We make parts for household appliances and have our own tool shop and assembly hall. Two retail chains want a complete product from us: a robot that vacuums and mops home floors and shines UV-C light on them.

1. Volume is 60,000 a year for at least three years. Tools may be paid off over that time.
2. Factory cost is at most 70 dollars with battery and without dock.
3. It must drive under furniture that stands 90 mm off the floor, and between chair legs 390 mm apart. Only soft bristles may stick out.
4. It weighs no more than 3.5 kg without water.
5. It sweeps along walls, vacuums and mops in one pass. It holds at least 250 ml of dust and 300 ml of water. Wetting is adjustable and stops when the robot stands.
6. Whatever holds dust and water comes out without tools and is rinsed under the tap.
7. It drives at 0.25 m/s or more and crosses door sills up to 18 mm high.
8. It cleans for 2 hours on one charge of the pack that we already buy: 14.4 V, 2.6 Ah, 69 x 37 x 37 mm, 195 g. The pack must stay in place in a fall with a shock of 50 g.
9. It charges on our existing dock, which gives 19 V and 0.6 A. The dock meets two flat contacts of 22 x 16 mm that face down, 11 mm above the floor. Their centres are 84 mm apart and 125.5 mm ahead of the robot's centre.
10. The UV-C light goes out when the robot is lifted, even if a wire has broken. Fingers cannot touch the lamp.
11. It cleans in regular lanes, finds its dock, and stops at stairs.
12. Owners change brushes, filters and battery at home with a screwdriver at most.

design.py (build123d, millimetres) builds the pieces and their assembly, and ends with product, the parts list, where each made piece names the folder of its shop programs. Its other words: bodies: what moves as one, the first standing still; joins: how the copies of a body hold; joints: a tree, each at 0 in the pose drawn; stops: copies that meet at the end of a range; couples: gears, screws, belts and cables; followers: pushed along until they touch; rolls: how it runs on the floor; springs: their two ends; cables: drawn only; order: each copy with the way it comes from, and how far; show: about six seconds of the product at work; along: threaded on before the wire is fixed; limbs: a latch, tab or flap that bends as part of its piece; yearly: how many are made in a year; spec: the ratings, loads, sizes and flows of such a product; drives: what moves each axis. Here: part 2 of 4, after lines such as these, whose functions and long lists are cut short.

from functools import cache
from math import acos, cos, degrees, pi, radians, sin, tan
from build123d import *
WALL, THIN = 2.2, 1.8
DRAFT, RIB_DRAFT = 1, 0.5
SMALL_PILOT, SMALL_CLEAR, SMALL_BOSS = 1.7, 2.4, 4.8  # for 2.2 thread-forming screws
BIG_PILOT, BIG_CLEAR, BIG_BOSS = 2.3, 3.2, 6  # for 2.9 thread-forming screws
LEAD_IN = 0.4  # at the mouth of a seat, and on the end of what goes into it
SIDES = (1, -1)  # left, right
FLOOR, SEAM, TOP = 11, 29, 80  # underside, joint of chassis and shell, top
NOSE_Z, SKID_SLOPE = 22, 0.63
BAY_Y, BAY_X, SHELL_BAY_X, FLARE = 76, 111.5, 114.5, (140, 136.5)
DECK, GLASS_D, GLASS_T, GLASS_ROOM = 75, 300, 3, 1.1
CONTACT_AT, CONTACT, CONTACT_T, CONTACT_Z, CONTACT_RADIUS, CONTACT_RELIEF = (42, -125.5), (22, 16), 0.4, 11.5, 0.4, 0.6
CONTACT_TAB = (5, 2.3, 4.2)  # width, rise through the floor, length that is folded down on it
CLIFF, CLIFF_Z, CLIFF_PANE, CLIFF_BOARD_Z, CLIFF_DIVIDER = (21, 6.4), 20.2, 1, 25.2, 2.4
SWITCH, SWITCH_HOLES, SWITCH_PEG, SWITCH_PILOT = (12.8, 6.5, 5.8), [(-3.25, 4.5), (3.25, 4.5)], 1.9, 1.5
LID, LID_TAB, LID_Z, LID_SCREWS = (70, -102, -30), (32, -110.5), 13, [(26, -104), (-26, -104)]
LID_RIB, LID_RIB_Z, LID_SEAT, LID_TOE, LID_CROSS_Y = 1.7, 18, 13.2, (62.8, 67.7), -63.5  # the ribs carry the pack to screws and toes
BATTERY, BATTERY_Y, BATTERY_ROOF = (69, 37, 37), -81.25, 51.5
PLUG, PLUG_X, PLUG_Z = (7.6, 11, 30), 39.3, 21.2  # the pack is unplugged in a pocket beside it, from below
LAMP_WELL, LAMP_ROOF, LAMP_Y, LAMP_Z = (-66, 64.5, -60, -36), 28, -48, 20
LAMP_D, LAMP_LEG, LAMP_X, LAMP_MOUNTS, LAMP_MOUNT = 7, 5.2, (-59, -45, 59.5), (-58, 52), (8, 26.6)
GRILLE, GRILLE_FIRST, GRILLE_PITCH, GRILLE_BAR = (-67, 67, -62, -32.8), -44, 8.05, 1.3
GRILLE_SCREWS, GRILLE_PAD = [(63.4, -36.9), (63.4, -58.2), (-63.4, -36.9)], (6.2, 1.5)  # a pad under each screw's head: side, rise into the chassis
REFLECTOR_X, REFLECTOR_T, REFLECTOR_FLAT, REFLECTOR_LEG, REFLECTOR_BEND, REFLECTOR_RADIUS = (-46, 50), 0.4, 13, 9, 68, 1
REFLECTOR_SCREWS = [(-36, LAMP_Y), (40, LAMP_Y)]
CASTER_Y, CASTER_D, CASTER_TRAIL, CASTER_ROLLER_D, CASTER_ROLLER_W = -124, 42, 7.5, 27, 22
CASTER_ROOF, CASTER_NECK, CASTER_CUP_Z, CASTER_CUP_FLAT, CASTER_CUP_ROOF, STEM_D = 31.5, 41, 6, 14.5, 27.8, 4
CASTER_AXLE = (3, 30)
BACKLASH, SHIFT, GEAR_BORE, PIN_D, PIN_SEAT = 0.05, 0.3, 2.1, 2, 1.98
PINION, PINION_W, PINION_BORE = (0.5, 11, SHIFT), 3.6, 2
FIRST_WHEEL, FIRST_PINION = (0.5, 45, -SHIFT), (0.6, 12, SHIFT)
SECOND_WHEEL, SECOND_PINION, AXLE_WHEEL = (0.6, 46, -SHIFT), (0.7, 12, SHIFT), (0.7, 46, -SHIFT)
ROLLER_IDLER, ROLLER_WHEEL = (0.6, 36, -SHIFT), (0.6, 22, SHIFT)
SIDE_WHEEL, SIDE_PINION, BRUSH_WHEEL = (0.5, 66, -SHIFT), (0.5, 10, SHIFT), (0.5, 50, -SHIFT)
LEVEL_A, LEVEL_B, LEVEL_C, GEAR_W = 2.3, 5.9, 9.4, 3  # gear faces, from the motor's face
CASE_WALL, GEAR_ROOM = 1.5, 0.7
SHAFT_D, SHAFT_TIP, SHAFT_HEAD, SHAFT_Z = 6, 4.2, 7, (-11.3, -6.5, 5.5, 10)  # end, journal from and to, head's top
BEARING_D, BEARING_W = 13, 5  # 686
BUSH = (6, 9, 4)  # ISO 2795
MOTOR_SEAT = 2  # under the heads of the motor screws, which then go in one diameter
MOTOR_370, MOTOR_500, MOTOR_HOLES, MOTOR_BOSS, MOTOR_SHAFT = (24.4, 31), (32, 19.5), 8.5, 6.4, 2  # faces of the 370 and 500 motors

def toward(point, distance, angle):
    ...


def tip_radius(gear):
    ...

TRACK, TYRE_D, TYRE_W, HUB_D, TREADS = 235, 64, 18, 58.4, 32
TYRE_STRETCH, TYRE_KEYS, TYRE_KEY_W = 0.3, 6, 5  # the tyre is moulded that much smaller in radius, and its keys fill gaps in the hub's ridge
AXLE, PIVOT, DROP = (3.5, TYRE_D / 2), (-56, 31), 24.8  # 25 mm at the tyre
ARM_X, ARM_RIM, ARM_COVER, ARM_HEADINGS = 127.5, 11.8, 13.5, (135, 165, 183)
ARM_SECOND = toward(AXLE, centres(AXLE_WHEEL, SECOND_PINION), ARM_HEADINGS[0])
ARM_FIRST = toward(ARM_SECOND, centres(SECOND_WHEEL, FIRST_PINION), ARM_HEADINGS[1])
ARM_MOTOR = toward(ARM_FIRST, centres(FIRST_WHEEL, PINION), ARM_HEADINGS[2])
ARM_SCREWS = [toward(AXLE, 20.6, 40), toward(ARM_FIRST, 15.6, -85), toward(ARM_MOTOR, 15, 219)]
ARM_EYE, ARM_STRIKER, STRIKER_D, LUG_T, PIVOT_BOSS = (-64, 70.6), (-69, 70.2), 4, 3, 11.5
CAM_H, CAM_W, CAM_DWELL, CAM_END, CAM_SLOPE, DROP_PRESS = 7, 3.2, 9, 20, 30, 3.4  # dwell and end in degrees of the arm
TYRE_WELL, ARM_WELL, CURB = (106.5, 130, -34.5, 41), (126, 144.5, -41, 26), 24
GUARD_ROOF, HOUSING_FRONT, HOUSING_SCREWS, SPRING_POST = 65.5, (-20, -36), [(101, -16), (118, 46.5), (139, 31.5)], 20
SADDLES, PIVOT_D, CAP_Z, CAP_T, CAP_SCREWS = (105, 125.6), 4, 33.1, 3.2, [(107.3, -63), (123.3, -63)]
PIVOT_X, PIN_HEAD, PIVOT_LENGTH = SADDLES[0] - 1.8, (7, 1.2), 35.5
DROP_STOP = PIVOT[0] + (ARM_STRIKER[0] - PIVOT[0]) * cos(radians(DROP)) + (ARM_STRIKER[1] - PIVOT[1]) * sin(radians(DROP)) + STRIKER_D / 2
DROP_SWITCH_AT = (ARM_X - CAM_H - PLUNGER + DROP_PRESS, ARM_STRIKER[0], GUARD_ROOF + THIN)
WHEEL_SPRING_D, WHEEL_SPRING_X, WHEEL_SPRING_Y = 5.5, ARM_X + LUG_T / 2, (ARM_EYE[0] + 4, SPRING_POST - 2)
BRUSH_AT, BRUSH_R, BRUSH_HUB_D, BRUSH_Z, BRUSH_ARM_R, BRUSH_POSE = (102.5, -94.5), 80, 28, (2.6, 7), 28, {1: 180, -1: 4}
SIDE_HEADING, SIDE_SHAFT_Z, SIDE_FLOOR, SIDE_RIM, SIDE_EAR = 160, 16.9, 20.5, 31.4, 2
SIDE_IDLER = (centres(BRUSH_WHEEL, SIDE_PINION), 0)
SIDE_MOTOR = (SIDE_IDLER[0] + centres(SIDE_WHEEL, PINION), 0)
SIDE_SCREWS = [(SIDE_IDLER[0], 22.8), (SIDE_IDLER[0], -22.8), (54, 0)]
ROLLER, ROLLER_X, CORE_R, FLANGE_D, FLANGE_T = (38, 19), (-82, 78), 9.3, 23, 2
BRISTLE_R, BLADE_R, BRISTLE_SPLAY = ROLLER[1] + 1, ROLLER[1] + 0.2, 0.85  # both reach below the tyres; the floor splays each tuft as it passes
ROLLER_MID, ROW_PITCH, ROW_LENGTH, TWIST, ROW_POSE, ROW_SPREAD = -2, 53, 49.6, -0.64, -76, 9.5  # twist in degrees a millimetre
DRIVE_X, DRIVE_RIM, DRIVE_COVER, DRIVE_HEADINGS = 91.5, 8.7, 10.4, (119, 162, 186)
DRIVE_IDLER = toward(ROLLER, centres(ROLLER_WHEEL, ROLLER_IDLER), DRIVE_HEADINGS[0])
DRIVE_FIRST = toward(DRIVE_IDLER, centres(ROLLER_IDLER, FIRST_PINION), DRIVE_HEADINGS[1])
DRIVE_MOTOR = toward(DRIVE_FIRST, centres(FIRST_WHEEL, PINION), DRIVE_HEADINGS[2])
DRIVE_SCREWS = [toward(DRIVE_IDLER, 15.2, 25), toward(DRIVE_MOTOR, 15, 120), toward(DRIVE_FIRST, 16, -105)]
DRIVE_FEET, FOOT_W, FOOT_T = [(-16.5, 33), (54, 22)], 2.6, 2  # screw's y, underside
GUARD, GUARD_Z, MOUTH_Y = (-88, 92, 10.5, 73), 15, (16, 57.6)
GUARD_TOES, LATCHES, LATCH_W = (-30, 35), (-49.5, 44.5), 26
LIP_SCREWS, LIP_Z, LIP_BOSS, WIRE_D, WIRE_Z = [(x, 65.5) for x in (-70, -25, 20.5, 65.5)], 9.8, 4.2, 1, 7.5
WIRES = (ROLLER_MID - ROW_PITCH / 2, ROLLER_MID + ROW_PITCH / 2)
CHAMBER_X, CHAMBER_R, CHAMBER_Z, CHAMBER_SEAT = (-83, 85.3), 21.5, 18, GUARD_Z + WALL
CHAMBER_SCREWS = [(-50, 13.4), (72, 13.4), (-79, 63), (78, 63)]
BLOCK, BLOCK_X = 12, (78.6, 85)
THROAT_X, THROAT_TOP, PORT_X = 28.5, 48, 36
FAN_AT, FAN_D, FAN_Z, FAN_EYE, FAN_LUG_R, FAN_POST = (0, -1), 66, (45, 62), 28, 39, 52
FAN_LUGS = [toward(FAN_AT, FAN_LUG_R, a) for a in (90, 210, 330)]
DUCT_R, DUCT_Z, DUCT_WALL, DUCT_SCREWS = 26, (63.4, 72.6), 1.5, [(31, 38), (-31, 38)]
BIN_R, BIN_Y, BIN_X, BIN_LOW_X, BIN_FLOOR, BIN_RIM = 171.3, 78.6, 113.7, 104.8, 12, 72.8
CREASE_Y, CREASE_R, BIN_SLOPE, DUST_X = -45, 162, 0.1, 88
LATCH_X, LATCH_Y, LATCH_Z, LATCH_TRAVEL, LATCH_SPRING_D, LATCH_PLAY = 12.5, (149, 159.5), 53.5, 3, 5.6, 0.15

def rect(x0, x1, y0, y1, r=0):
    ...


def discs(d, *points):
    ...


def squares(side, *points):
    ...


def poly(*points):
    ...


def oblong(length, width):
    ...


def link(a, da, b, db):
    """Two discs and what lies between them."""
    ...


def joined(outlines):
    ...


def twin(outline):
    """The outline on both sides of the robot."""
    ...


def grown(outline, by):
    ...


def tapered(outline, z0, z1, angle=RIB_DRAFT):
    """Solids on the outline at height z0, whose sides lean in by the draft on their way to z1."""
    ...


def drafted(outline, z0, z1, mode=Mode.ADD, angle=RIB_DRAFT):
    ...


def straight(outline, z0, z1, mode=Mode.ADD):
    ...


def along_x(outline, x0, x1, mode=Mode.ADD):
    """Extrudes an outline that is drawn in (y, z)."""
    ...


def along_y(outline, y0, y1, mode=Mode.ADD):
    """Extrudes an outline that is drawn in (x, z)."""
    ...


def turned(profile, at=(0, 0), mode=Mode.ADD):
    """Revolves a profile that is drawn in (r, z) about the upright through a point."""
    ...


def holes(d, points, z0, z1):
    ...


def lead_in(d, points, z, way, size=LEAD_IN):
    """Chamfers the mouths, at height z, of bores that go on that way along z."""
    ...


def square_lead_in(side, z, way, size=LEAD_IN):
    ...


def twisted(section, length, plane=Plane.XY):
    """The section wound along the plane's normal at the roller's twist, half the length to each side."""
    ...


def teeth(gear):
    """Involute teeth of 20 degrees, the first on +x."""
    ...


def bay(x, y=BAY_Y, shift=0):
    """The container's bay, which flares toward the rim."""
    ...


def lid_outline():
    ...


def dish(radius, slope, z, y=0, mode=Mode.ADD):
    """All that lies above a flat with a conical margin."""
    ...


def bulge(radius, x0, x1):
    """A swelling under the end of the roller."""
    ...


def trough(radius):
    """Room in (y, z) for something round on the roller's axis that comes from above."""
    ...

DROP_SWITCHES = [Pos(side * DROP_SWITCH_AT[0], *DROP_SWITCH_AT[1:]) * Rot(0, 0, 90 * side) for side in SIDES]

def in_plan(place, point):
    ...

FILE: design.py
# ================================================================ Battery lid, lamp, contacts and cliff sensors
def make_battery_lid():
    outline, side, front, rear = grown(lid_outline(), -0.3), LID[0] - 0.3, LID[1] + 0.3, LID[2] - 0.3
    deck, inner, cross = LID_RIB_Z + WALL + 0.1, PLUG_X + 1.8, (LID_CROSS_Y - LID_RIB, LID_CROSS_Y)
    ribs = [rect(side - LID_RIB, side + 1, front, rear + 1), rect(LID_SCREWS[0][0], side, front - 0.01, front + LID_RIB), rect(BATTERY[0] / 2 + 0.6, side, *cross),
            rect(inner, inner + LID_RIB, front, cross[1]), link((inner + 1, front + 1), LID_RIB, (side - 1, cross[0] + 0.8), LID_RIB - 0.05), rect(LID_TOE[0], side, rear - 1.5, rear + 1)]
    cradle = [rect(-inner, inner, y, y + LID_RIB) for y in (cross[0], 2 * BATTERY_Y - cross[1])]
    with BuildPart() as p:
        straight(outline, FLOOR, LID_Z)
        straight(rect(*GRILLE, 1), FLOOR, LID_Z, Mode.SUBTRACT)
        # Ribs, and two toes that hook over the chassis floor
        drafted(twin(joined(ribs)) & outline, LID_Z, LID_RIB_Z - 0.1)
        drafted(joined(cradle), LID_Z, LID_Z + 2.7)
        drafted(discs(7.4, *LID_SCREWS), LID_Z, LID_RIB_Z)
        drafted(twin(rect(*LID_TOE, rear - 1.45, rear - 0.05)), LID_RIB_Z - 0.1, deck + 1.6)
        straight(twin(rect(LID_TOE[0] + 0.1, LID_TOE[1] - 0.1, rear - 1, rear + 1.3)), deck, deck + 1.6)
        drafted(rect(inner + 0.1, inner + LID_RIB - 0.1, BATTERY_Y - 2.5, BATTERY_Y + 2.5), LID_RIB_Z - 0.1, PLUG_Z - 0.1)  # the battery plug stands on this
        holes(5, LID_SCREWS, FLOOR, LID_SEAT)
        holes(SMALL_CLEAR, LID_SCREWS, FLOOR, LID_RIB_Z)
    return p.part


def make_lamp_grille():
    """Screwed to the chassis, it stays over the lamp when the lid comes off; the lid has play to unhook round it"""
    y0, y1, rows, (pad, rise) = GRILLE[2] + 0.5, GRILLE[3] - 0.8, 4, GRILLE_PAD
    height = (y1 - y0 - GRILLE_BAR) / rows
    edges = [GRILLE_FIRST + k * GRILLE_PITCH for k in range(13)]
    with BuildPart() as p:
        straight(rect(GRILLE[0] + 0.3, GRILLE[1] - 0.3, y0, y1, 0.5), FLOOR, LID_Z)
        with BuildSketch(Plane.XY.offset(FLOOR)):
            for x in edges:
                with Locations(*[(x, y0 + GRILLE_BAR + k * height) for k in range(rows)]):
                    Rectangle(GRILLE_PITCH - GRILLE_BAR, height - GRILLE_BAR, align=Align.MIN)
        extrude(amount=LID_Z - FLOOR, mode=Mode.SUBTRACT)
        straight(squares(pad, *GRILLE_SCREWS), LID_Z, LID_Z + rise)
        holes(4.6, GRILLE_SCREWS, FLOOR, LID_Z)
        holes(SMALL_CLEAR, GRILLE_SCREWS, FLOOR, LID_Z + rise)
    return p.part


def channel(half, leg, angle, t, radius):
    """The section of a strip whose flat lies on z = 0 and whose two ends are bent up."""
    centre = (half, t + radius)
    inner, outer = (toward(centre, r, angle - 90) for r in (radius, radius + t))
    with BuildSketch() as s:
        with BuildLine():
            Polyline((half, 0), (0, 0), (0, t), (half, t))
            RadiusArc((half, t), inner, -radius)
            Polyline(inner, toward(inner, leg, angle), toward(outer, leg, angle), outer)
            RadiusArc(outer, (half, 0), radius + t)
        make_face()
        mirror(about=Plane.YZ)
    return s.sketch


def make_reflector():
    with BuildPart() as p:
        along_x(channel(REFLECTOR_FLAT / 2, REFLECTOR_LEG, REFLECTOR_BEND, REFLECTOR_T, REFLECTOR_RADIUS), *REFLECTOR_X)
        holes(SMALL_CLEAR, [(x, 0) for x, _ in REFLECTOR_SCREWS], 0, REFLECTOR_T)
    return p.part


def make_lamp():
    base, glass, tip = LAMP_X
    bend = tip - LAMP_LEG - LAMP_D / 2
    with BuildPart() as p:
        along_x(oblong(2 * LAMP_LEG + LAMP_D + 0.1, LAMP_D + 0.1), base, glass)
        with BuildLine() as path:
            Line((glass, -LAMP_LEG), (bend, -LAMP_LEG))
            ThreePointArc((bend, -LAMP_LEG), (bend + LAMP_LEG, 0), (bend, LAMP_LEG))
            Line((bend, LAMP_LEG), (glass, LAMP_LEG))
        sweep(Plane.YZ.offset(glass) * discs(LAMP_D, (-LAMP_LEG, 0)), path.line)
    return p.part


def make_lamp_mount():
    length, half = LAMP_MOUNT[0], LAMP_MOUNT[1] / 2
    with BuildPart() as p:
        straight(rect(-half, half, LID_Z - LAMP_Z, LAMP_ROOF - LAMP_Z, 1.5) - oblong(2 * LAMP_LEG + LAMP_D - 0.1, LAMP_D - 0.1), 0, length)
    return p.part


CONTACT_FLAT = CONTACT[0] / 2 - CONTACT_T - CONTACT_RADIUS


def contact_with(tabs):
    """The contact's plate, and its two tabs of that section."""
    (x, y), half = (size / 2 for size in CONTACT), CONTACT_TAB[0] / 2
    with BuildPart() as p:
        straight(rect(-x, x, -y, y, 1) - twin(rect(CONTACT_FLAT - CONTACT_RELIEF, x + 1, -half - CONTACT_RELIEF, half + CONTACT_RELIEF)), 0, CONTACT_T)
        along_y(tabs, -half, half)
    return p.part


def make_contact():
    x, t, (_, rise, fold) = CONTACT[0] / 2, CONTACT_T, CONTACT_TAB
    loop = rect(-x, x, 0, rise + 2 * t, CONTACT_RADIUS + t) - rect(t - x, x - t, t, t + rise, CONTACT_RADIUS)
    return contact_with(loop - rect(fold - CONTACT_FLAT, CONTACT_FLAT - fold, 2 * t, 2 * rise))


def make_cliff_window():
    with BuildPart() as p:
        straight(oblong(CLIFF[0] - 0.35, CLIFF[1] - 0.35), CLIFF_Z, CLIFF_Z + CLIFF_PANE)
    return p.part


def make_cliff_baffle():
    """Black: emitter and receiver each look down a tube of their own, and the divider is wider than light can skip inside the pane"""
    with BuildPart() as p:
        drafted(oblong(CLIFF[0] - 0.35, CLIFF[1] - 0.35), CLIFF_Z + CLIFF_PANE, CLIFF_BOARD_Z)
        drafted(twin(rect(CLIFF_DIVIDER / 2, 8, -1.8, 1.8, 1.5)), CLIFF_BOARD_Z, CLIFF_Z + CLIFF_PANE, Mode.SUBTRACT)
    return p.part


# ================================================================ Gears and their cases
MOTOR_ROOM = MOTOR_HOLES + 3.2
ARM_PIN_Z, DRIVE_PIN_Z, SIDE_PIN_Z, PIN_VENT = -1.55, -2.7, SIDE_FLOOR - 4.1, 1.2  # where the gear pins end
ARM_ROOMS = [(at, tip_radius(gear) + GEAR_ROOM) for at, gear in ((AXLE, AXLE_WHEEL), (ARM_SECOND, SECOND_WHEEL), (ARM_FIRST, FIRST_WHEEL))] + [(ARM_MOTOR, MOTOR_ROOM)]
DRIVE_ROOMS = [(at, tip_radius(gear) + GEAR_ROOM) for at, gear in ((ROLLER, ROLLER_WHEEL), (DRIVE_IDLER, ROLLER_IDLER), (DRIVE_FIRST, FIRST_WHEEL))] + [(DRIVE_MOTOR, MOTOR_ROOM)]
SIDE_ROOMS = [((0, 0), tip_radius(BRUSH_WHEEL) + 0.55), (SIDE_IDLER, tip_radius(SIDE_WHEEL) + GEAR_ROOM), (SIDE_MOTOR, MOTOR_ROOM)]


def lobes(rooms, wall=0):
    return joined(discs(2 * (radius + wall), at) for at, radius in rooms)


def ears(rooms, screws, d):
    """A lug for each screw, blended into the nearest lobe."""
    nearest = lambda screw: min(rooms, key=lambda room: (Vector(*screw) - Vector(*room[0])).length - room[1])[0]
    return joined(link(nearest(screw), 16, screw, d) for screw in screws)


def motor_screws(at, heading):
    return [toward(at, MOTOR_HOLES, heading + s * 90) for s in SIDES]


def compound_gear(wheel, pinion, length, pinion_first=False):
    with BuildPart() as p:
        straight(teeth(wheel), 0, GEAR_W)
        straight(teeth(pinion), GEAR_W, length)
        holes(GEAR_BORE, [(0, 0)], 0, length)
        lead_in(GEAR_BORE, [(0, 0)], *((length, -1) if pinion_first else (0, 1)), 0.3)
    return p.part


def make_first_gear():
    return compound_gear(FIRST_WHEEL, FIRST_PINION, 7)


def make_second_gear():
    return compound_gear(SECOND_WHEEL, SECOND_PINION, 7.3)


def make_side_idler():
    return compound_gear(SIDE_WHEEL, SIDE_PINION, 7.9, pinion_first=True)


def head_socket():
    """Grips the square head of a drive shaft."""
    return rect(*[s * (SHAFT_HEAD / 2 - 0.02) for s in (-1, 1, -1, 1)]) & discs(SHAFT_HEAD_D - 0.04)


def output_gear(gear, z0, z1):
    seat = SHAFT_Z[2] + 0.3
    with BuildPart() as p:
        straight(teeth(gear), z0, z1)
        if z0 > seat:
            drafted(discs(11.4), z0, seat)
        straight(head_socket(), seat, z1, Mode.SUBTRACT)
        drafted(grown(head_socket(), 0.3), seat, seat + LEAD_IN, Mode.SUBTRACT, 45)
    return p.part


def make_axle_gear():
    return output_gear(AXLE_WHEEL, LEVEL_C, ARM_COVER - 0.4)


def make_roller_gear():
    return output_gear(ROLLER_WHEEL, SHAFT_Z[2] + 0.3, DRIVE_COVER - 0.3)


def make_brush_gear():
    return output_gear(BRUSH_WHEEL, SHAFT_Z[2] + 0.3, SHAFT_Z[3] - 0.2)


def make_roller_idler():
    with BuildPart() as p:
        straight(teeth(ROLLER_IDLER), LEVEL_B, LEVEL_C)
        drafted(discs(4.4), LEVEL_B, LEVEL_A)
        straight(discs(4.4), LEVEL_C, DRIVE_COVER - 0.2)
        holes(GEAR_BORE, [(0, 0)], 0, DRIVE_COVER)
        lead_in(GEAR_BORE, [(0, 0)], LEVEL_A, 1, 0.3)
    return p.part


def make_pinion():
    with BuildPart() as p:
        straight(teeth(PINION), 0, PINION_W)
        holes(PINION_BORE, [(0, 0)], 0, PINION_W)
    return p.part


JOURNAL_D, BRUSH_JOURNAL_D = SHAFT_D + 0.005, SHAFT_D - 0.04  # k5 in the 686 bearings; running in the sintered bushes, which close to H7
SHAFT_HEAD_D, SHAFT_TIP_D, SHAFT_TAP = 9, 5.6, (2, 1.6, 5.5, 8)  # thread, its drill, their depths


def shaft_profile(journal):
    """In (r, z): tip, journal and head, each with its lead-in."""
    (end, z0, z1, top), tip, head = SHAFT_Z, SHAFT_TIP_D / 2, SHAFT_HEAD_D / 2
    return [(0, end), (tip - 0.8, end), (tip, end + 0.8), (tip, z0), (journal / 2, z0 + 0.6), (journal / 2, z1), (head, z1), (head, top - LEAD_IN), (head - LEAD_IN, top), (0, top)]


def shaft(journal):
    """A square for the gear, a journal, and a tapped square."""
    end, z0, z1, top = SHAFT_Z
    thread, drill, tapped, drilled = SHAFT_TAP
    with BuildPart() as p:
        turned(poly(*shaft_profile(journal)))
        straight(squares(12) - squares(SHAFT_TIP), end, z0, Mode.SUBTRACT)
        straight(squares(12) - squares(SHAFT_HEAD), z1, top, Mode.SUBTRACT)
        turned(poly((0, end), (thread / 2, end), (thread / 2, end + tapped), (drill / 2, end + tapped), (drill / 2, end + drilled), (0, end + drilled + 0.48)), mode=Mode.SUBTRACT)
    return p.part


def make_drive_shaft():
    return shaft(JOURNAL_D)


def make_brush_shaft():
    return shaft(BRUSH_JOURNAL_D)


def gear_case(rooms, screws, rim, heading, pins, pin_z):
    """The half of a gear case that carries the motor, the gear pins and both bearings of the shaft."""
    (axle, _), (motor, _), (_, z0, z1, _) = rooms[0], rooms[-1], SHAFT_Z
    with BuildPart() as p:
        drafted(lobes(rooms, CASE_WALL + 0.2) + ears(rooms, screws, SMALL_BOSS + 0.8), 0, rim, angle=DRAFT)
        drafted(lobes(rooms), rim, THIN, Mode.SUBTRACT, DRAFT)
        drafted(discs(BEARING_D + 3.5, axle), THIN, z1)
        drafted(discs(BEARING_D + 3.5, axle), 0, z0)
        for at, seat in pins:
            drafted(discs(4.6, at), THIN, seat)
            drafted(discs(3.45, at), 0, pin_z - 0.6)
            lead_in(PIN_SEAT, [at], seat, -1, 0.3)
        straight(discs(5.8, *motor_screws(motor, heading)), THIN, MOTOR_SEAT)
        drafted(discs(BEARING_D, axle), z1, z1 - BEARING_W, Mode.SUBTRACT)
        drafted(discs(BEARING_D, axle), z0, z0 + BEARING_W, Mode.SUBTRACT)
        holes(BEARING_D - 2, [axle], z0, z1)
        lead_in(BEARING_D, [axle], z1, -1)
        lead_in(BEARING_D, [axle], z0, 1)
        holes(MOTOR_BOSS + 0.1, [motor], 0, THIN)
        lead_in(MOTOR_BOSS + 0.1, [motor], 0, 1)
        holes(BIG_CLEAR, motor_screws(motor, heading), 0, MOTOR_SEAT)
        holes(PIN_SEAT, [at for at, _ in pins], pin_z, rim)
        holes(PIN_VENT, [at for at, _ in pins], pin_z - 1, rim)
        holes(SMALL_PILOT, screws, rim - 6.5, rim)
    return p.part


def gear_cover(rooms, screws, rim, inside, pins):
    """The two gear pins stand above the rim, and are its dowels."""
    with BuildPart() as p:
        drafted(lobes(rooms, CASE_WALL), rim, inside + THIN)
        straight(ears(rooms, screws, SMALL_BOSS + 0.4) - lobes(rooms, 0.5), rim, rim + 1.5)
        straight(lobes(rooms), rim, inside, Mode.SUBTRACT)
        drafted(discs(4.6, pins[0]), inside, LEVEL_A + 7.3)
        holes(PIN_D + 0.06, pins, LEVEL_A, inside + 1)
        lead_in(PIN_D + 0.06, pins[:1], LEVEL_A + 7.3, 1, 0.5)
        lead_in(PIN_D + 0.06, pins[1:], inside, 1, 0.3)
        holes(4.6, screws, rim + 1.5, inside + THIN)
        holes(SMALL_CLEAR, screws, rim, rim + 1.5)
    return p.part


def other_hand(part):
    with BuildPart() as p:
        mirror(part, about=Plane.XY)
    return p.part


def on_cam(drop):
    """The point of the arm that passes the drop switch when it has dropped by that angle."""
    return in_plan(Pos(*PIVOT) * Rot(0, 0, drop), (ARM_STRIKER[0] - PIVOT[0], ARM_STRIKER[1] - PIVOT[1]))


def drop_cam():
    """The striker, which meets the drop stop, then a dwell and a ramp"""
    crest, end = Vector(*on_cam(CAM_DWELL)), Vector(*on_cam(CAM_END))
    ramp = Plane(crest - Vector(0, 0, CAM_H), z_dir=(end - crest).normalized() * sin(radians(CAM_SLOPE)) - Vector(0, 0, cos(radians(CAM_SLOPE))))
    with BuildPart() as p:
        drafted(link(ARM_STRIKER, STRIKER_D, on_cam(CAM_DWELL), CAM_W + 0.1) + link(on_cam(CAM_DWELL), CAM_W + 0.1, on_cam(CAM_END), CAM_W), 0, -CAM_H)
        split(bisect_by=ramp, keep=Keep.BOTTOM)
    return p.part


@cache
def make_left_arm():
    with BuildPart() as p:
        add(gear_case(ARM_ROOMS, ARM_SCREWS, ARM_RIM, ARM_HEADINGS[2], [(ARM_FIRST, LEVEL_A - 0.2), (ARM_SECOND, LEVEL_B - 0.2)], ARM_PIN_Z))
        web = poly(PIVOT, (ARM_MOTOR[0], PIVOT[1] + 8), ARM_MOTOR, (ARM_MOTOR[0] - 5, ARM_MOTOR[1] + 10), (ARM_EYE[0] + 1, ARM_EYE[1] - 7))
        lugs = link(PIVOT, 9.4, ARM_EYE, 6.8) + link(ARM_EYE, 6.4, on_cam(CAM_DWELL - 3), STRIKER_D + 0.8) + web
        drafted(lugs - lobes(ARM_ROOMS, 0.7), 0, LUG_T, angle=DRAFT)
        drafted(discs(PIVOT_D + 4.8, PIVOT) + link(PIVOT, 2.2, toward(ARM_SCREWS[2], 1.8, -100), 2.1), LUG_T, PIVOT_BOSS)
        add(drop_cam())
        holes(2.2, [ARM_EYE], 0, LUG_T)
        for z in (0, PIVOT_BOSS):
            drafted(discs(PIVOT_D, PIVOT), z, PIVOT_BOSS / 2, Mode.SUBTRACT)
        lead_in(PIVOT_D, [PIVOT], 0, 1)
    return p.part


def make_right_arm():
    return other_hand(make_left_arm())


@cache
def make_left_arm_cover():
    return gear_cover(ARM_ROOMS, ARM_SCREWS, ARM_RIM, ARM_COVER, [ARM_FIRST, ARM_SECOND])


def make_right_arm_cover():
    return other_hand(make_left_arm_cover())

def make_roller_case():
    with BuildPart(mode=Mode.PRIVATE) as case:
        add(gear_case(DRIVE_ROOMS, DRIVE_SCREWS, DRIVE_RIM, DRIVE_HEADINGS[2], [(DRIVE_FIRST, LEVEL_A - 0.2), (DRIVE_IDLER, LEVEL_A - 0.2)], DRIVE_PIN_Z))
        for (y, z), root in zip(DRIVE_FEET, (DRIVE_MOTOR[0], ROLLER[0])):  # slotted feet
            drafted(rect(root, y + (4 if y > root else -4), z, z + FOOT_T) - lobes(DRIVE_ROOMS, 0.7), 0, 2 * FOOT_W + 0.6)
            along_y(link((y, 2 * FOOT_W + 2), SMALL_CLEAR + 0.1, (y, FOOT_W), SMALL_CLEAR), z - 0.5, z + 3, Mode.SUBTRACT)
    return other_hand(case.part)


def make_roller_case_cover():
    return other_hand(gear_cover(DRIVE_ROOMS, DRIVE_SCREWS, DRIVE_RIM, DRIVE_COVER, [DRIVE_FIRST, DRIVE_IDLER]))


SIDE_BUSHES = (SIDE_SHAFT_Z + SHAFT_Z[1] + 0.3, SIDE_SHAFT_Z + SHAFT_Z[2] - BUSH[2] - 0.05)


def make_side_case():
    floor, low, high = SIDE_FLOOR + CASE_WALL, SIDE_BUSHES[0], SIDE_BUSHES[1]
    with BuildPart() as p:
        drafted(lobes(SIDE_ROOMS, CASE_WALL), SIDE_RIM, SIDE_FLOOR, angle=DRAFT)
        straight(ears(SIDE_ROOMS, SIDE_SCREWS, 6), SIDE_RIM - SIDE_EAR, SIDE_RIM)
        drafted(lobes(SIDE_ROOMS), SIDE_RIM, floor, Mode.SUBTRACT, DRAFT)
        drafted(discs(BUSH[1] + 3.4), SIDE_FLOOR, low)
        drafted(discs(4.6, SIDE_IDLER), floor + 0.4, SIDE_PIN_Z - 1)
        drafted(discs(BUSH[1]), floor, high, Mode.SUBTRACT)
        drafted(discs(BUSH[1]), low, low + BUSH[2], Mode.SUBTRACT)
        drafted(discs(BUSH[0] + 1.2), high, low, Mode.SUBTRACT)
        holes(PIN_SEAT, [SIDE_IDLER], SIDE_PIN_Z, SIDE_RIM)
        lead_in(BUSH[1], [(0, 0)], floor, -1)
        lead_in(BUSH[1], [(0, 0)], low, 1)
        lead_in(PIN_SEAT, [SIDE_IDLER], floor + 0.4, -1, 0.3)
        holes(SMALL_CLEAR, SIDE_SCREWS, 0, SIDE_RIM)
    return p.part


def make_side_cover():
    top = SIDE_RIM + SIDE_EAR
    with BuildPart() as p:
        straight(lobes(SIDE_ROOMS, CASE_WALL) + ears(SIDE_ROOMS, SIDE_SCREWS, 6), SIDE_RIM, top)
        straight(discs(4.6, SIDE_IDLER), SIDE_RIM - 0.7, SIDE_RIM)
        drafted(lobes(SIDE_ROOMS, -0.1) - lobes(SIDE_ROOMS, -1.7) - rect(-6, SIDE_MOTOR[0] + 6, -30, 30), SIDE_RIM, SIDE_RIM - 1.5, angle=10)  # a spigot at each end
        holes(PIN_D + 0.06, [SIDE_IDLER], 0, SIDE_RIM + 1.1)
        lead_in(PIN_D + 0.06, [SIDE_IDLER], SIDE_RIM - 0.7, 1, 0.5)
        holes(MOTOR_BOSS + 0.1, [SIDE_MOTOR], 0, top)
        lead_in(MOTOR_BOSS + 0.1, [SIDE_MOTOR], top, -1)
        holes(BIG_CLEAR, motor_screws(SIDE_MOTOR, 0), 0, top)
        holes(SMALL_CLEAR, SIDE_SCREWS, 0, top)
    return p.part


# ================================================================ Wheels and caster
WHEEL_SEAT = ARM_X + SHAFT_Z[1] - TRACK / 2  # the hub's face on its bearing, from the middle of the tyre


def hub_rim(less=0):
    r, half = HUB_D / 2 - less, TYRE_W / 2
    return [(r - 0.1, -half), (r, -1.2), (r + 0.8, -0.8), (r + 0.8, 0.8), (r, 1.2), (r - 0.1, half)]


def tyre_keys(less=0):
    return joined(Rot(0, 0, 360 * (k + 0.5) / TYRE_KEYS) * rect(0, HUB_D / 2 + 1, -TYRE_KEY_W / 2, TYRE_KEY_W / 2) for k in range(TYRE_KEYS)) - discs(HUB_D - 2 * less)


def tip_socket(z0, z1):
    drafted(squares(SHAFT_TIP + 0.02), z0, z1, Mode.SUBTRACT)
    square_lead_in(SHAFT_TIP + 0.02, z0, 1 if z1 > z0 else -1, 0.3)


def make_wheel_hub():
    r, half, web = HUB_D / 2 - 2, TYRE_W / 2, (WHEEL_SEAT - 7, WHEEL_SEAT - 5)
    with BuildPart() as p:
        turned(poly((1.1, web[0]), (r - 0.1, web[0]), (r, -half), *hub_rim(), (r, half), (r - 0.2, web[1]), (4.15, web[1]), (4.05, WHEEL_SEAT), (1.1, WHEEL_SEAT)))
        drafted(joined(Rot(0, 0, 60 * k) * rect(3.5, r + 0.5, -0.6, 0.6) for k in range(6)), web[1], WHEEL_SEAT - 1)
        tip_socket(WHEEL_SEAT, web[1])
        straight(tyre_keys(), -1.2, 1.2, Mode.SUBTRACT)
    return p.part


@cache
def make_tyre():
    r, half, zig, groove, ring_groove = TYRE_D / 2, TYRE_W / 2, 1.2, 1.3, 0.4
    line = [(zig * (-1) ** k, (k - 2) * (half + 0.5) / 2) for k in range(5)]
    zigzag = poly(*[(u - groove / 2, w) for u, w in line], *[(u + groove / 2, w) for u, w in reversed(line)])
    with BuildPart() as p:
        turned(poly(*hub_rim(TYRE_STRETCH), (r - 0.9, half), (r, half - 2.2), (r, 2.2 - half), (r - 0.9, -half)))
        straight(tyre_keys(TYRE_STRETCH), -1.2, 1.2)
        cutter = Solid.extrude(Plane.YZ.offset(r - 1.1) * zigzag.face(), (2, 0, 0))
        with PolarLocations(0, TREADS, start_angle=180 / TREADS):
            add(cutter, mode=Mode.SUBTRACT)
        for _, w in line[1::2]:  # between the middle row of blocks and the shoulders
            turned(poly((r - ring_groove, w), (r + ring_groove, w - 2 * ring_groove), (r + ring_groove, w + 2 * ring_groove)), mode=Mode.SUBTRACT)
    return p.part


def housing_room():
    """Open at the front, where the motor swings."""
    inner = rect(TYRE_WELL[0], TYRE_WELL[1], -90, TYRE_WELL[3], 1.5) + rect(ARM_WELL[0], ARM_WELL[1], -90, ARM_WELL[3], 1.5)
    return tapered(inner + rect(90, TYRE_WELL[0] + 5, -90, HOUSING_FRONT[0]), CURB, GUARD_ROOF)


@cache
def make_left_wheel_housing():
    top, (sx, sy, _), back = GUARD_ROOF + THIN, DROP_SWITCH_AT, DROP_SWITCH_AT[0] - SWITCH[1]
    outer = rect(TYRE_WELL[0] - THIN, TYRE_WELL[1] + THIN, HOUSING_FRONT[1], TYRE_WELL[3] + THIN, 2.5) + rect(ARM_WELL[0], ARM_WELL[1] + THIN, HOUSING_FRONT[1], ARM_WELL[3] + THIN, 2.5)
    lugs = [link(at, 6, (at[0] + dx, at[1] + dy), 7) for at, (dx, dy) in zip(HOUSING_SCREWS, ((4, 0.6), (0, -4), (0, -4)))]
    with BuildPart() as p:
        drafted(outer, CURB, top)
        straight(joined(lugs), CURB, CURB + WALL)
        add(housing_room(), mode=Mode.SUBTRACT)
        straight(rect(back - 2.5, ARM_X - 1, DROP_STOP, HOUSING_FRONT[1] + 5) + rect(back - 2.5, sx + 0.4, sy - 7, HOUSING_FRONT[1]), GUARD_ROOF, top)
        drafted(rect(back - 2.5, back - 0.9, sy + 7, HOUSING_FRONT[1] + 15), top, top + 4)  # stiffens the switch's shelf
        drafted(rect(ARM_X - 4.5, ARM_X - 1, DROP_STOP, DROP_STOP + 6), top, top + 6.5)  # stops the arm's drop
        straight(rect(ARM_X + 1, ARM_X + ARM_RIM, ARM_SECOND[0] - 1, ARM_SECOND[0] + 1), ARM_SECOND[1] + ARM_ROOMS[1][1] + CASE_WALL + 0.2, GUARD_ROOF)  # the arm rides on this
        drafted(discs(4, (WHEEL_SPRING_X, SPRING_POST)), top, DECK - 0.5)
        drafted(joined(link((WHEEL_SPRING_X, SPRING_POST), 1.5, at, 1.5) for at in ((WHEEL_SPRING_X, TYRE_WELL[3]), (TYRE_WELL[0] + 1, SPRING_POST), (ARM_WELL[1] - 1, SPRING_POST))), top, top + 2.4)  # tie the spring's post to the walls
        drafted(rect(WHEEL_SPRING_X + 4, ARM_WELL[1], ARM_SECOND[0] - 0.8, ARM_SECOND[0] + 0.8), top, DECK - 0.1)  # leads a load on the top down to the arm
        straight(discs(SWITCH_PEG, *(in_plan(DROP_SWITCHES[0], hole) for hole in SWITCH_HOLES)), top, top + 5)
        holes(BIG_CLEAR, HOUSING_SCREWS, CURB, CURB + WALL)
    return p.part


def make_right_wheel_housing():
    with BuildPart() as p:
        mirror(make_left_wheel_housing(), about=Plane.YZ)
    return p.part


CAP_X = (CAP_SCREWS[0][0] + CAP_SCREWS[1][0]) / 2


def make_pivot_cap():
    """Shuts the pivot pin in its two saddles, with a finger behind the pin's head; turned over for the right side"""
    head, y = PIVOT_X - CAP_X - PIN_HEAD[1], CAP_SCREWS[0][1]
    with BuildPart() as p:
        straight(rect(head - 2.9, ARM_X - 0.5 - CAP_X, y - 3.8, PIVOT[0] + 3.5, 1) - rect(head - 0.3, head + PIN_HEAD[1] + 0.3, PIVOT[0] - 3.5, 0), 0, CAP_T)
        holes(BIG_CLEAR, [(x - CAP_X, y) for x, _ in CAP_SCREWS], 0, CAP_T)
    return p.part


STEM_LENGTH, STEM_GROOVE = 16, (3.2, CASTER_NECK + 0.15 - CASTER_CUP_ROOF, 0.65)  # for a DIN 6799 clip: diameter, place, width


def pin_profile(d, length):
    r, (head, high) = d / 2, PIN_HEAD
    return [(0, -high), (head / 2 - 0.3, -high), (head / 2, 0.3 - high), (head / 2, 0), (r, 0), (r, length - 0.4), (r - 0.3, length), (0, length)]


def make_pivot_pin():
    with BuildPart() as p:
        turned(poly(*pin_profile(PIVOT_D, PIVOT_LENGTH)))
    return p.part


def make_caster_stem():
    d, z, width = STEM_GROOVE
    with BuildPart() as p:
        turned(poly(*pin_profile(STEM_D, STEM_LENGTH)))
        turned(rect(d / 2, STEM_D, z, z + width), mode=Mode.SUBTRACT)
    return p.part


def make_caster_cup():
    """Its underside is a cone round the roller, so that a sill slides down it to the roller."""
    top, half, z = CASTER_CUP_ROOF + THIN, CASTER_ROLLER_W / 2 + 0.5, CASTER_ROLLER_D / 2
    pocket, low = rect(-half, half, CASTER_TRAIL - z - 0.9, 40, 4), CASTER_CUP_Z - 0.5
    with BuildPart(mode=Mode.PRIVATE) as room:  # cored from above
        for end, floor in ((CASTER_TRAIL + 3.3, z + 3.5), (CASTER_TRAIL - 3.3, low)):
            drafted((discs(CASTER_D - 3.3) - grown(pocket, THIN)) & rect(-CASTER_D, CASTER_D, -CASTER_D, end), top, floor, angle=DRAFT)
        dish(CASTER_CUP_FLAT - 2, SKID_SLOPE, CASTER_CUP_Z + 1, CASTER_TRAIL, Mode.INTERSECT)
    with BuildPart() as p:
        drafted(discs(CASTER_D + 0.5), top, low, angle=DRAFT)
        dish(CASTER_CUP_FLAT, SKID_SLOPE, CASTER_CUP_Z, CASTER_TRAIL, Mode.INTERSECT)
        drafted(pocket, low, CASTER_CUP_ROOF, Mode.SUBTRACT)
        add(room.part, mode=Mode.SUBTRACT)
        straight(discs(8.5), top, CASTER_ROOF - 0.05)
        holes(STEM_D - 0.06, [(0, 0)], CASTER_CUP_ROOF, CASTER_ROOF)
        lead_in(STEM_D - 0.06, [(0, 0)], CASTER_CUP_ROOF, 1, 0.3)
        keyhole = discs(CASTER_AXLE[0], (CASTER_TRAIL, z)) + poly((CASTER_TRAIL - 1.3, z), (CASTER_TRAIL - 1.3, z - 1), (CASTER_TRAIL - 2.2, low), (CASTER_TRAIL + 2.2, low), (CASTER_TRAIL + 1.3, z - 1), (CASTER_TRAIL + 1.3, z))
        along_x(keyhole, -CASTER_AXLE[1] / 2 - 0.3, CASTER_AXLE[1] / 2 + 0.3, Mode.SUBTRACT)
    return p.part


def make_caster_roller():
    r, half, bore = CASTER_ROLLER_D / 2, CASTER_ROLLER_W / 2, CASTER_AXLE[0] / 2 + 0.08
    with BuildSketch(mode=Mode.PRIVATE) as profile:
        with BuildLine():
            crown = ThreePointArc((r - 3, -half), (r, 0), (r - 3, half))
            side = [(r - 4.1, half), (r - 4.2, 1), (3.2, 1), (3.1, half), (bore + 0.1, half)]
            Polyline(crown @ 1, *side, (bore, 0), *[(x, -z) for x, z in reversed(side)], crown @ 0)
        make_face()
    with BuildPart() as p:
        turned(profile.sketch)
    return p.part


# ================================================================ Side brushes
TUFT_D, TUFT_ROOT, TUFT_Z, BRUSH_RING = 2.4, 20, 4.7, (9, 21, 5.2)


def brush_arms():
    arm = poly((8.5, -4), (13, -3.3), (BRUSH_ARM_R, -2.6), (BRUSH_ARM_R, 2.6), (13, 3.3), (8.5, 4))
    return joined(Rot(0, 0, 120 * k) * arm for k in range(3))


def make_brush_hub():
    (low, top), seat = BRUSH_Z, SIDE_SHAFT_Z + SHAFT_Z[1]
    with BuildPart() as p:
        drafted(discs(BRUSH_HUB_D), top, low, angle=3)
        fillet(p.faces().sort_by(Axis.Z)[0].edges(), 1.8)
        straight(discs(BRUSH_RING[1] - 0.3), BRUSH_RING[2], top, Mode.SUBTRACT)
        drafted(brush_arms(), top, low - 0.1, Mode.SUBTRACT)
        drafted(discs(BRUSH_RING[0]), BRUSH_RING[2], seat)
        straight(squares(5.6), low, seat - 6, Mode.SUBTRACT)
        tip_socket(seat, seat - 5)
        holes(2.2, [(0, 0)], low, seat)
    return p.part


def make_brush_spider():
    """Three rubber arms, moulded over the roots of the tufts, on a ring that is pressed into the hub."""
    low, top = BRUSH_Z
    with BuildPart() as p:
        drafted(brush_arms(), top, low + 0.1)
        straight(discs(BRUSH_RING[1]) - discs(BRUSH_RING[0] - 0.3), BRUSH_RING[2], top)
        with PolarLocations(0, 3):
            add(make_tuft(), mode=Mode.SUBTRACT)
    return p.part


@cache
def make_tuft():
    start, strands, spread, thick = BRUSH_ARM_R + 1.5, 6, 6.5, 1.6
    length = BRUSH_R - start
    edge = lambda k, f: (length * f, (1.6 + (spread - 1.6) * f) * (2 * k / strands - 1))
    ends = [point for k in range(strands) for point in (edge(k + 0.12, 1), edge(k + 0.88, 1), edge(k + 1, 0.3))][:-1]
    slope = Plane((start, 0, TUFT_Z - thick / 2), x_dir=(length, 0, thick / 2 + 0.2 - TUFT_Z), z_dir=(TUFT_Z - thick / 2 - 0.2, 0, length))
    with BuildPart() as p:
        along_x(discs(TUFT_D, (0, TUFT_Z)), TUFT_ROOT, start + 2)
        extrude(slope * poly(edge(0, 0), *ends, edge(strands, 0)), amount=thick, dir=slope.z_dir)
    return p.part


# ================================================================ Main roller and guard
CORE_BORE, PLUG_LENGTH, ROLLER_PIN, SMALL_BUSH = 12.6, 8, (3, 16), (3, 6, 4)  # ISO 2795
# A slide draws only along an axis, so each row's two grooves are in a carrier, which is welded onto a twisted flat of the core
SEAT_R, GROOVE_R, LAND_R, LAND_ANGLE = 7.7, 9, 11.2, 22
FOOT_LENGTH, BLADE_T, STRIP_BACK = ROW_LENGTH - 3, 1.6, 2.1
DOG, DOG_Z, DOG_PLAY = 9, (-8.4, -11.2, -13.2, -15.2), 0.15  # across flats; along the shaft: neck, flat land from and to, end


def row_places():
    """Each holds a blade and a bristle strip along its x, on both sides of its +y; the roller's axis is x."""
    return [Pos(ROLLER_MID + shift, 0) * Rot(ROW_POSE + 120 * k + TWIST * shift, 0, 0) for k in range(3) for shift in (-ROW_PITCH, 0, ROW_PITCH)]


def foot(spread, width, top, squeeze=0):
    """A straight, slanting key under a twisted row, which goes into the carrier along -y."""
    end, half = (FOOT_LENGTH + squeeze) / 2, (width + squeeze) / 2
    z0, z1 = (LAND_R * sin(radians(spread + TWIST * x)) for x in (-FOOT_LENGTH / 2, FOOT_LENGTH / 2))
    with BuildPart() as p:
        along_y(poly((-end, z0 - half), (end, z1 - half), (end, z1 + half), (-end, z0 + half)), 0, top + 1)
        along_x(discs(2 * top) - discs(2 * GROOVE_R - squeeze / 5), -ROW_PITCH, ROW_PITCH, Mode.INTERSECT)
    return p.part


def make_roller_core():
    (z0, z1), edge = ROLLER_X, degrees(acos(SEAT_R / CORE_R))
    steps = ((CORE_R, -edge), (CORE_R, edge), (CORE_R + 0.7, 47), (CORE_R, 60), (CORE_R + 0.7, 73))
    section = poly(*(toward((0, 0), r, ROW_POSE + 120 * k + a) for k in range(3) for r, a in steps))
    floor, socket, gap = -DRIVE_X - DOG_Z[3] + 0.5, DOG + 2 * DOG_PLAY, ROW_PITCH - ROW_LENGTH - 0.4
    with BuildPart() as p:
        add(twisted(section, z1 - z0 - 2 * FLANGE_T, Plane.XY.offset(ROLLER_MID)))
        for z in (z0, z1 - FLANGE_T):
            straight(discs(FLANGE_D), z, z + FLANGE_T)
        for z in WIRES:  # collars between the carriers
            straight(discs(2 * CORE_R - 0.4), z - gap / 2, z + gap / 2)
        drafted(discs(CORE_BORE), z1, floor + 2, Mode.SUBTRACT)
        lead_in(CORE_BORE, [(0, 0)], z1, -1)
        drafted(squares(socket), z0, floor, Mode.SUBTRACT)
        square_lead_in(socket, z0, 1, 0.5)
    return p.part


UPRIGHT = Rot(90, 0, 0)  # turns a row's +y up


@cache
def make_row_carrier():
    """Its grooves open toward +z."""
    seat = [(SEAT_R + 0.03, s * (CORE_R**2 - SEAT_R**2) ** 0.5) for s in SIDES]
    land = [toward((0, 0), LAND_R, a) for a in (LAND_ANGLE, 0, -LAND_ANGLE)]
    with BuildSketch(mode=Mode.PRIVATE) as section:
        with BuildLine():
            ThreePointArc(*land)
            Polyline(land[0], *seat, land[2])
        make_face()
    grooves = [UPRIGHT * foot(side * ROW_SPREAD, width, LAND_R + 0.5) for side, width in ((-1, BLADE_T), (1, STRIP_BACK))]
    with BuildPart() as p:
        add(UPRIGHT * twisted(section.sketch, ROW_LENGTH, Plane.YZ))
        add(grooves, mode=Mode.SUBTRACT)
    return p.part


def make_drive_dog():
    """Screwed onto the shaft, it drives the core with four flats, and is crowned so that the roller tilts out"""
    (neck, z0, z1, end), shoulder = DOG_Z, SHAFT_Z[1]
    with BuildPart() as p:
        drafted(squares(DOG), z0, neck, angle=8)
        straight(squares(DOG), z1, z0)
        drafted(squares(DOG), z1, end, angle=30)
        straight(discs(8.1), neck, shoulder)
        tip_socket(shoulder, shoulder - 5)
        holes(2.2, [(0, 0)], end, shoulder)
        holes(4.4, [(0, 0)], end, shoulder - 6)
    return p.part


@cache
def make_roller_blade():
    """Along x; its foot is squeezed into the groove."""
    with BuildPart() as p:
        add(twisted(Rot(0, 0, -ROW_SPREAD) * rect(LAND_R + 0.3, BLADE_R, -0.65, 0.65), ROW_LENGTH, Plane.YZ))
        add(foot(-ROW_SPREAD, BLADE_T, LAND_R + 0.6, 0.3))
    return p.part


@cache
def make_bristle_row():
    count = 14
    with BuildPart() as p:
        add(foot(ROW_SPREAD, STRIP_BACK, LAND_R + 0.4, 0.04))
        for k in range(count):
            x = ((k + 0.5) / count - 0.5) * FOOT_LENGTH
            out = Vector(0, *toward((0, 0), 1, ROW_SPREAD + TWIST * x))
            add(Solid.make_cone(0.8, 1.6, BRISTLE_R - BRISTLE_SPLAY - LAND_R, Plane(Vector(x, 0, 0) + out * LAND_R, z_dir=out)))
    return p.part


def make_roller_plug():
    """Closes the core and carries its pin"""
    end, depth = ROLLER_X[1], PLUG_LENGTH
    with BuildPart() as p:
        drafted(discs(CORE_BORE + 0.06), end, end - depth)
        drafted(discs(CORE_BORE - 3) - discs(6), end - depth, end - 2, Mode.SUBTRACT)
        for z in (end, end - depth):
            drafted(discs(ROLLER_PIN[0] + 0.03), z, end - depth / 2, Mode.SUBTRACT)
        lead_in(ROLLER_PIN[0] + 0.03, [(0, 0)], end, -1, 0.3)
    return p.part


def make_bearing_block():
    z0, z1 = BLOCK_X
    with BuildPart() as p:
        drafted(rect(-BLOCK / 2, BLOCK / 2, -BLOCK / 2, BLOCK / 2, 2), z0, z1)
        drafted(discs(SMALL_BUSH[1]), z0, z0 + SMALL_BUSH[2], Mode.SUBTRACT)
        lead_in(SMALL_BUSH[1], [(0, 0)], z0, 1)
        holes(ROLLER_PIN[0] + 1, [(0, 0)], z0, z1 - 1)
    return p.part


def chamber_arch(radius):
    return discs(2 * radius, (ROLLER[0], CHAMBER_Z)) & rect(0, BAY_Y, CHAMBER_SEAT, TOP)


def chamber_openings():
    """The throat, and the way in for the drive."""
    arch = link((ROLLER[0], 0), 17.6, ROLLER, 17.2)
    return [*tapered(rect(-THROAT_X, THROAT_X, 45, 120), CHAMBER_SEAT - 1, THROAT_TOP), Solid.extrude(Plane.YZ.offset(CHAMBER_X[0] + 1) * arch.face(), (-40, 0, 0))]


@cache
def make_roller_housing():
    """Roller chamber, suction throat and the plate that both of the container's ports seal on"""
    (x0, x1), y, crown = CHAMBER_X, ROLLER[0], CHAMBER_Z + CHAMBER_R
    with BuildPart(mode=Mode.PRIVATE) as room:
        along_x(chamber_arch(CHAMBER_R), x0 - 1, x1 + 1)
        drafted(rect(x0, x1 + 0.1, 0, BAY_Y), CHAMBER_SEAT, TOP, Mode.INTERSECT)
        drafted(joined(rect(BLOCK_X[0] + 0.6, x1 + 2, y + s * (BLOCK / 2 + 0.05), y + s * (BLOCK / 2 + 2)) for s in SIDES), crown + 1, CHAMBER_SEAT, Mode.SUBTRACT)
        drafted(rect(BLOCK_X[0] + 0.6, x1 + 2, y - 0.9, y + 0.9), crown + 1, ROLLER[1] + BLOCK / 2 + 0.05, Mode.SUBTRACT)
    with BuildPart() as p:
        along_x(chamber_arch(CHAMBER_R + 2), x0 - 3, x1 + 3)
        drafted(rect(x0 - THIN, x1 + 2, 0, BAY_Y), CHAMBER_SEAT, TOP, Mode.INTERSECT)
        drafted(rect(-THROAT_X - THIN, THROAT_X + THIN, 43.2, BAY_Y - WALL - 0.2), CHAMBER_SEAT, THROAT_TOP + THIN)
        drafted(rect(-PORT_X, PORT_X, BAY_Y - WALL - 1, BAY_Y), SEAM + 0.1, DECK - 0.4)
        drafted(joined(link(at, SMALL_BOSS + 0.4, (at[0], y), SMALL_BOSS + 0.4) for at in CHAMBER_SCREWS), CHAMBER_SEAT, CHAMBER_SEAT + 9.6)
        drafted(discs(BIG_BOSS + 0.2, FAN_LUGS[0]), crown, FAN_POST)
        drafted(discs(SMALL_BOSS + 0.3, *DUCT_SCREWS), crown, DUCT_Z[0])
        add(room.part, mode=Mode.SUBTRACT)
        add(chamber_openings(), mode=Mode.SUBTRACT)
        drafted(rect(-DUCT_R - 0.3, DUCT_R + 0.3, BAY_Y - 6, BAY_Y + 1), DECK, DUCT_Z[0], Mode.SUBTRACT)
        holes(SMALL_PILOT, CHAMBER_SCREWS, CHAMBER_SEAT, CHAMBER_SEAT + 8)
        holes(BIG_PILOT, FAN_LUGS[:1], FAN_POST - 8.5, FAN_POST)
        holes(SMALL_PILOT, DUCT_SCREWS, DUCT_Z[0] - 6, DUCT_Z[0])
    return p.part


LATCH_SLOT_Y, LATCH_TOP = 68, 28


def latch_slots():
    return joined(rect(x - LATCH_W / 2 - 1.2, x + LATCH_W / 2 + 1.2, LATCH_SLOT_Y, 80) for x in LATCHES)


def latch_gap():
    """The inside of a U-shaped spring latch, in (y, z)."""
    return poly((LATCH_SLOT_Y - 0.05, 8), (71.4, 8), (71.25, CHAMBER_SEAT), (70.1, LATCH_TOP - 1.3), (LATCH_SLOT_Y + 0.15, LATCH_TOP - 1.3))


@cache
def make_guard():
    plate, catch, outline = FLOOR + 2, CHAMBER_SEAT + 0.1, grown(rect(*GUARD, 2.5), -0.3)
    mouth = rect(ROLLER_X[0] - 0.4, ROLLER_X[1] + 0.4, *MOUTH_Y)
    rim = grown(outline, -0.2) - grown(outline, -1.6) - discs(8, *CHAMBER_SCREWS[:2]) - rect(-100, 0, 26, 50) - grown(latch_slots(), 1.5)
    spring = poly((66.8, FLOOR + 1), (71, FLOOR + 1), (71, FLOOR - 1.5), (72.5, FLOOR - 1.5), (72.42, CHAMBER_SEAT), (71.2, LATCH_TOP), (67, LATCH_TOP))
    with BuildPart() as p:
        drafted(outline - latch_slots(), FLOOR, plate, angle=DRAFT)
        drafted(rim + discs(SMALL_BOSS + 0.2, *LIP_SCREWS), plate, GUARD_Z, angle=DRAFT)
        add([bulge(13, GUARD[0] + 0.3, ROLLER_X[0] - 0.4), bulge(13, ROLLER_X[1] + 0.4, 88)])
        straight(mouth, FLOOR, plate, Mode.SUBTRACT)
        along_x(trough(8.7), -90, CHAMBER_X[0] - 1.6, Mode.SUBTRACT)
        drafted(joined(rect(80, 86.4, ROLLER[0] + s * 0.9, ROLLER[0] + s * 5) for s in SIDES), plate, 8.6, Mode.SUBTRACT)
        for x in GUARD_TOES:
            front = GUARD[2] + 0.3
            drafted(rect(x - 6, x + 6, front, front + 1.5), plate, catch + 1.3)
            straight(rect(x - 6, x + 6, front - 1.4, front + 1), catch, catch + 1.3)
        for x in LATCHES:
            with BuildPart():
                along_x(spring - latch_gap(), x - LATCH_W / 2 - 1, x + LATCH_W / 2 + 1)
                drafted(rect(x - LATCH_W / 2, x + LATCH_W / 2, 60, 80), FLOOR - 1.5, TOP, Mode.INTERSECT)
            straight(rect(x - 9.5, x + 9.5, 72, 75), FLOOR - 1.5, FLOOR - 0.1)
            for s in SIDES:
                along_x(poly((72, catch), (73.4, catch), (73.4, catch + 0.4), (71.6, catch + 4)), *sorted((x + s * 9.8, x + s * 12.6)))
        straight(discs(LIP_BOSS, *LIP_SCREWS), LIP_Z, FLOOR)  # the clamp bears on these, not on the rubber
        holes(SMALL_PILOT, LIP_SCREWS, LIP_Z, GUARD_Z)
        holes(WIRE_D, [(x, WIRE_PATH[0][0]) for x in WIRES], FLOOR, plate)
        straight(joined(rect(x - 0.55, x + 0.55, MOUTH_Y[1] - 1, WIRE_PATH[-1][0] + 0.5) for x in WIRES), FLOOR, FLOOR + WIRE_D + 0.05, Mode.SUBTRACT)
    return p.part


WIRE_RISE, WIRE_BEND = FLOOR + WIRE_D / 2 - WIRE_Z, 1.5
WIRE_PATH = [(13.8, FLOOR + 2), (13.8, WIRE_Z), (50, WIRE_Z), (50 + WIRE_RISE, WIRE_Z + WIRE_RISE), (62, WIRE_Z + WIRE_RISE)]


def make_guard_wire():
    with BuildPart() as p:
        with BuildLine(Plane.YZ) as path:
            FilletPolyline(*WIRE_PATH, radius=WIRE_BEND)
        sweep(Pos(0, *WIRE_PATH[0]) * discs(WIRE_D), path.line)
    return p.part


LIP_EDGE = [(LATCH_SLOT_Y - 0.2, FLOOR), (57.2, FLOOR), (56.2, 10.2), (53.3, 0.6), (54.3, 0.3), (57.3, LIP_Z - 0.2), (LATCH_SLOT_Y - 0.2, LIP_Z - 0.2)]  # squeezed by 0.2


def make_scraper_lip():
    with BuildPart() as p:
        along_x(poly(*LIP_EDGE), *ROLLER_X)
        straight(joined([discs(LIP_BOSS + 0.1, *LIP_SCREWS), *(rect(x - 1.5, x + 1.5, y, y + 5) for x, y in LIP_SCREWS)]), 0, FLOOR, Mode.SUBTRACT)
    return p.part


LIP_SEAT = 8.4


def make_lip_clamp():
    rear = GUARD[3] - 0.4
    with BuildPart() as p:
        along_x(poly((57.5, LIP_Z), (57.5, 8.8), (62, 6.9), (rear - 0.1, 6.9), (rear, FLOOR), (LATCH_SLOT_Y + 0.1, FLOOR), (LATCH_SLOT_Y + 0.1, LIP_Z)), -90, 90)
        fillet(p.edges().filter_by(Axis.X).group_by(Axis.Z)[0].sort_by(Axis.Y)[0], 6)
        drafted(rect(GUARD[0] + 0.4, 88, 50, 80) - latch_slots(), FLOOR, 6, Mode.INTERSECT, DRAFT)
        holes(4.7, LIP_SCREWS, 6, LIP_SEAT)
        holes(SMALL_CLEAR, LIP_SCREWS, 6, FLOOR)
    return p.part


# ================================================================ Fan duct
def duct_outline(inset, end):
    r = DUCT_R - inset
    return discs(2 * r, FAN_AT) + rect(-r, r, FAN_AT[1], end)


def duct_room():
    return tapered(duct_outline(DUCT_WALL, BAY_Y + 30), DUCT_Z[1], DUCT_Z[0] + DUCT_WALL, DRAFT)


def make_fan_duct():
    with BuildPart() as p:
        drafted(duct_outline(0, BAY_Y - 0.4), *DUCT_Z, angle=DRAFT)
        straight(joined(link(at, 6, (at[0] * 0.8, at[1]), 9) for at in DUCT_SCREWS), DUCT_Z[0], DUCT_Z[0] + 2)
        add(duct_room(), mode=Mode.SUBTRACT)
        holes(FAN_EYE, [FAN_AT], DUCT_Z[0], DUCT_Z[1])
        holes(SMALL_CLEAR, DUCT_SCREWS, DUCT_Z[0], DUCT_Z[1])
    return p.part


def make_duct_lid():
    with BuildPart() as p:
        straight(duct_outline(0, BAY_Y - 0.4), DUCT_Z[1], DUCT_Z[1] + DUCT_WALL)
        spigot = duct_outline(DUCT_WALL + 0.1, BAY_Y - 3) - duct_outline(DUCT_WALL + 1.3, BAY_Y)
        straight(spigot, DUCT_Z[1] - 1, DUCT_Z[1])
    return p.part


FAN_SEAL, PORT_SEAL_T, PORT_SEAL_W = (FAN_EYE + 1, FAN_EYE + 11, 2), 4, 2.4


def make_fan_seal():
    with BuildPart() as p:
        straight(discs(FAN_SEAL[1]) - discs(FAN_SEAL[0]), 0, FAN_SEAL[2])
    return p.part


PORT_WINDOWS = [(-x, x, z0 - SEAM, z1 - SEAM) for x, z0, z1 in ((THROAT_X, SEAM, THROAT_TOP), (DUCT_R - DUCT_WALL, DUCT_Z[0] + DUCT_WALL, DUCT_Z[1] - 0.4))]


def make_port_seal():
    """Two narrow rings on a web, of open-cell foam that bears 10 kPa where it is squeezed by 30 %: 7 N on the latch."""
    windows = joined(rect(*window, 1) for window in PORT_WINDOWS)
    with BuildPart() as p:
        straight(grown(windows, PORT_SEAL_W) + rect(-1.5, 1.5, PORT_WINDOWS[0][3], PORT_WINDOWS[1][2]) - windows, 0, PORT_SEAL_T)
    return p.part

# ================================================================ Container for dust and water
@cache
def bin_outline(inset=0):
    outline = bay(BIN_X, BIN_Y, 1.8) & discs(2 * BIN_R)
    return grown(outline, -inset) if inset else outline


def dust_outline(by=0):
    return discs(2 * (CREASE_R + by), (0, CREASE_Y)) & rect(-DUST_X - by, DUST_X + by, 60, 200)


def latch_well(by=0):
    return rect(-LATCH_X - by, LATCH_X + by, LATCH_Y[0] - by, 200)


def cap_wings(by=0):
    return rect(-LATCH_X - 8 - by, LATCH_X + 8 + by, LATCH_Y[0], 180) - bin_outline(3.1 + by)


def bin_rebates(by=0):
    """The container's shoulders slide on the chassis."""
    return twin(rect(90, 135, 70, 160)) - bay(BIN_LOW_X - by, 60, 2.4 + 1.4 * by)
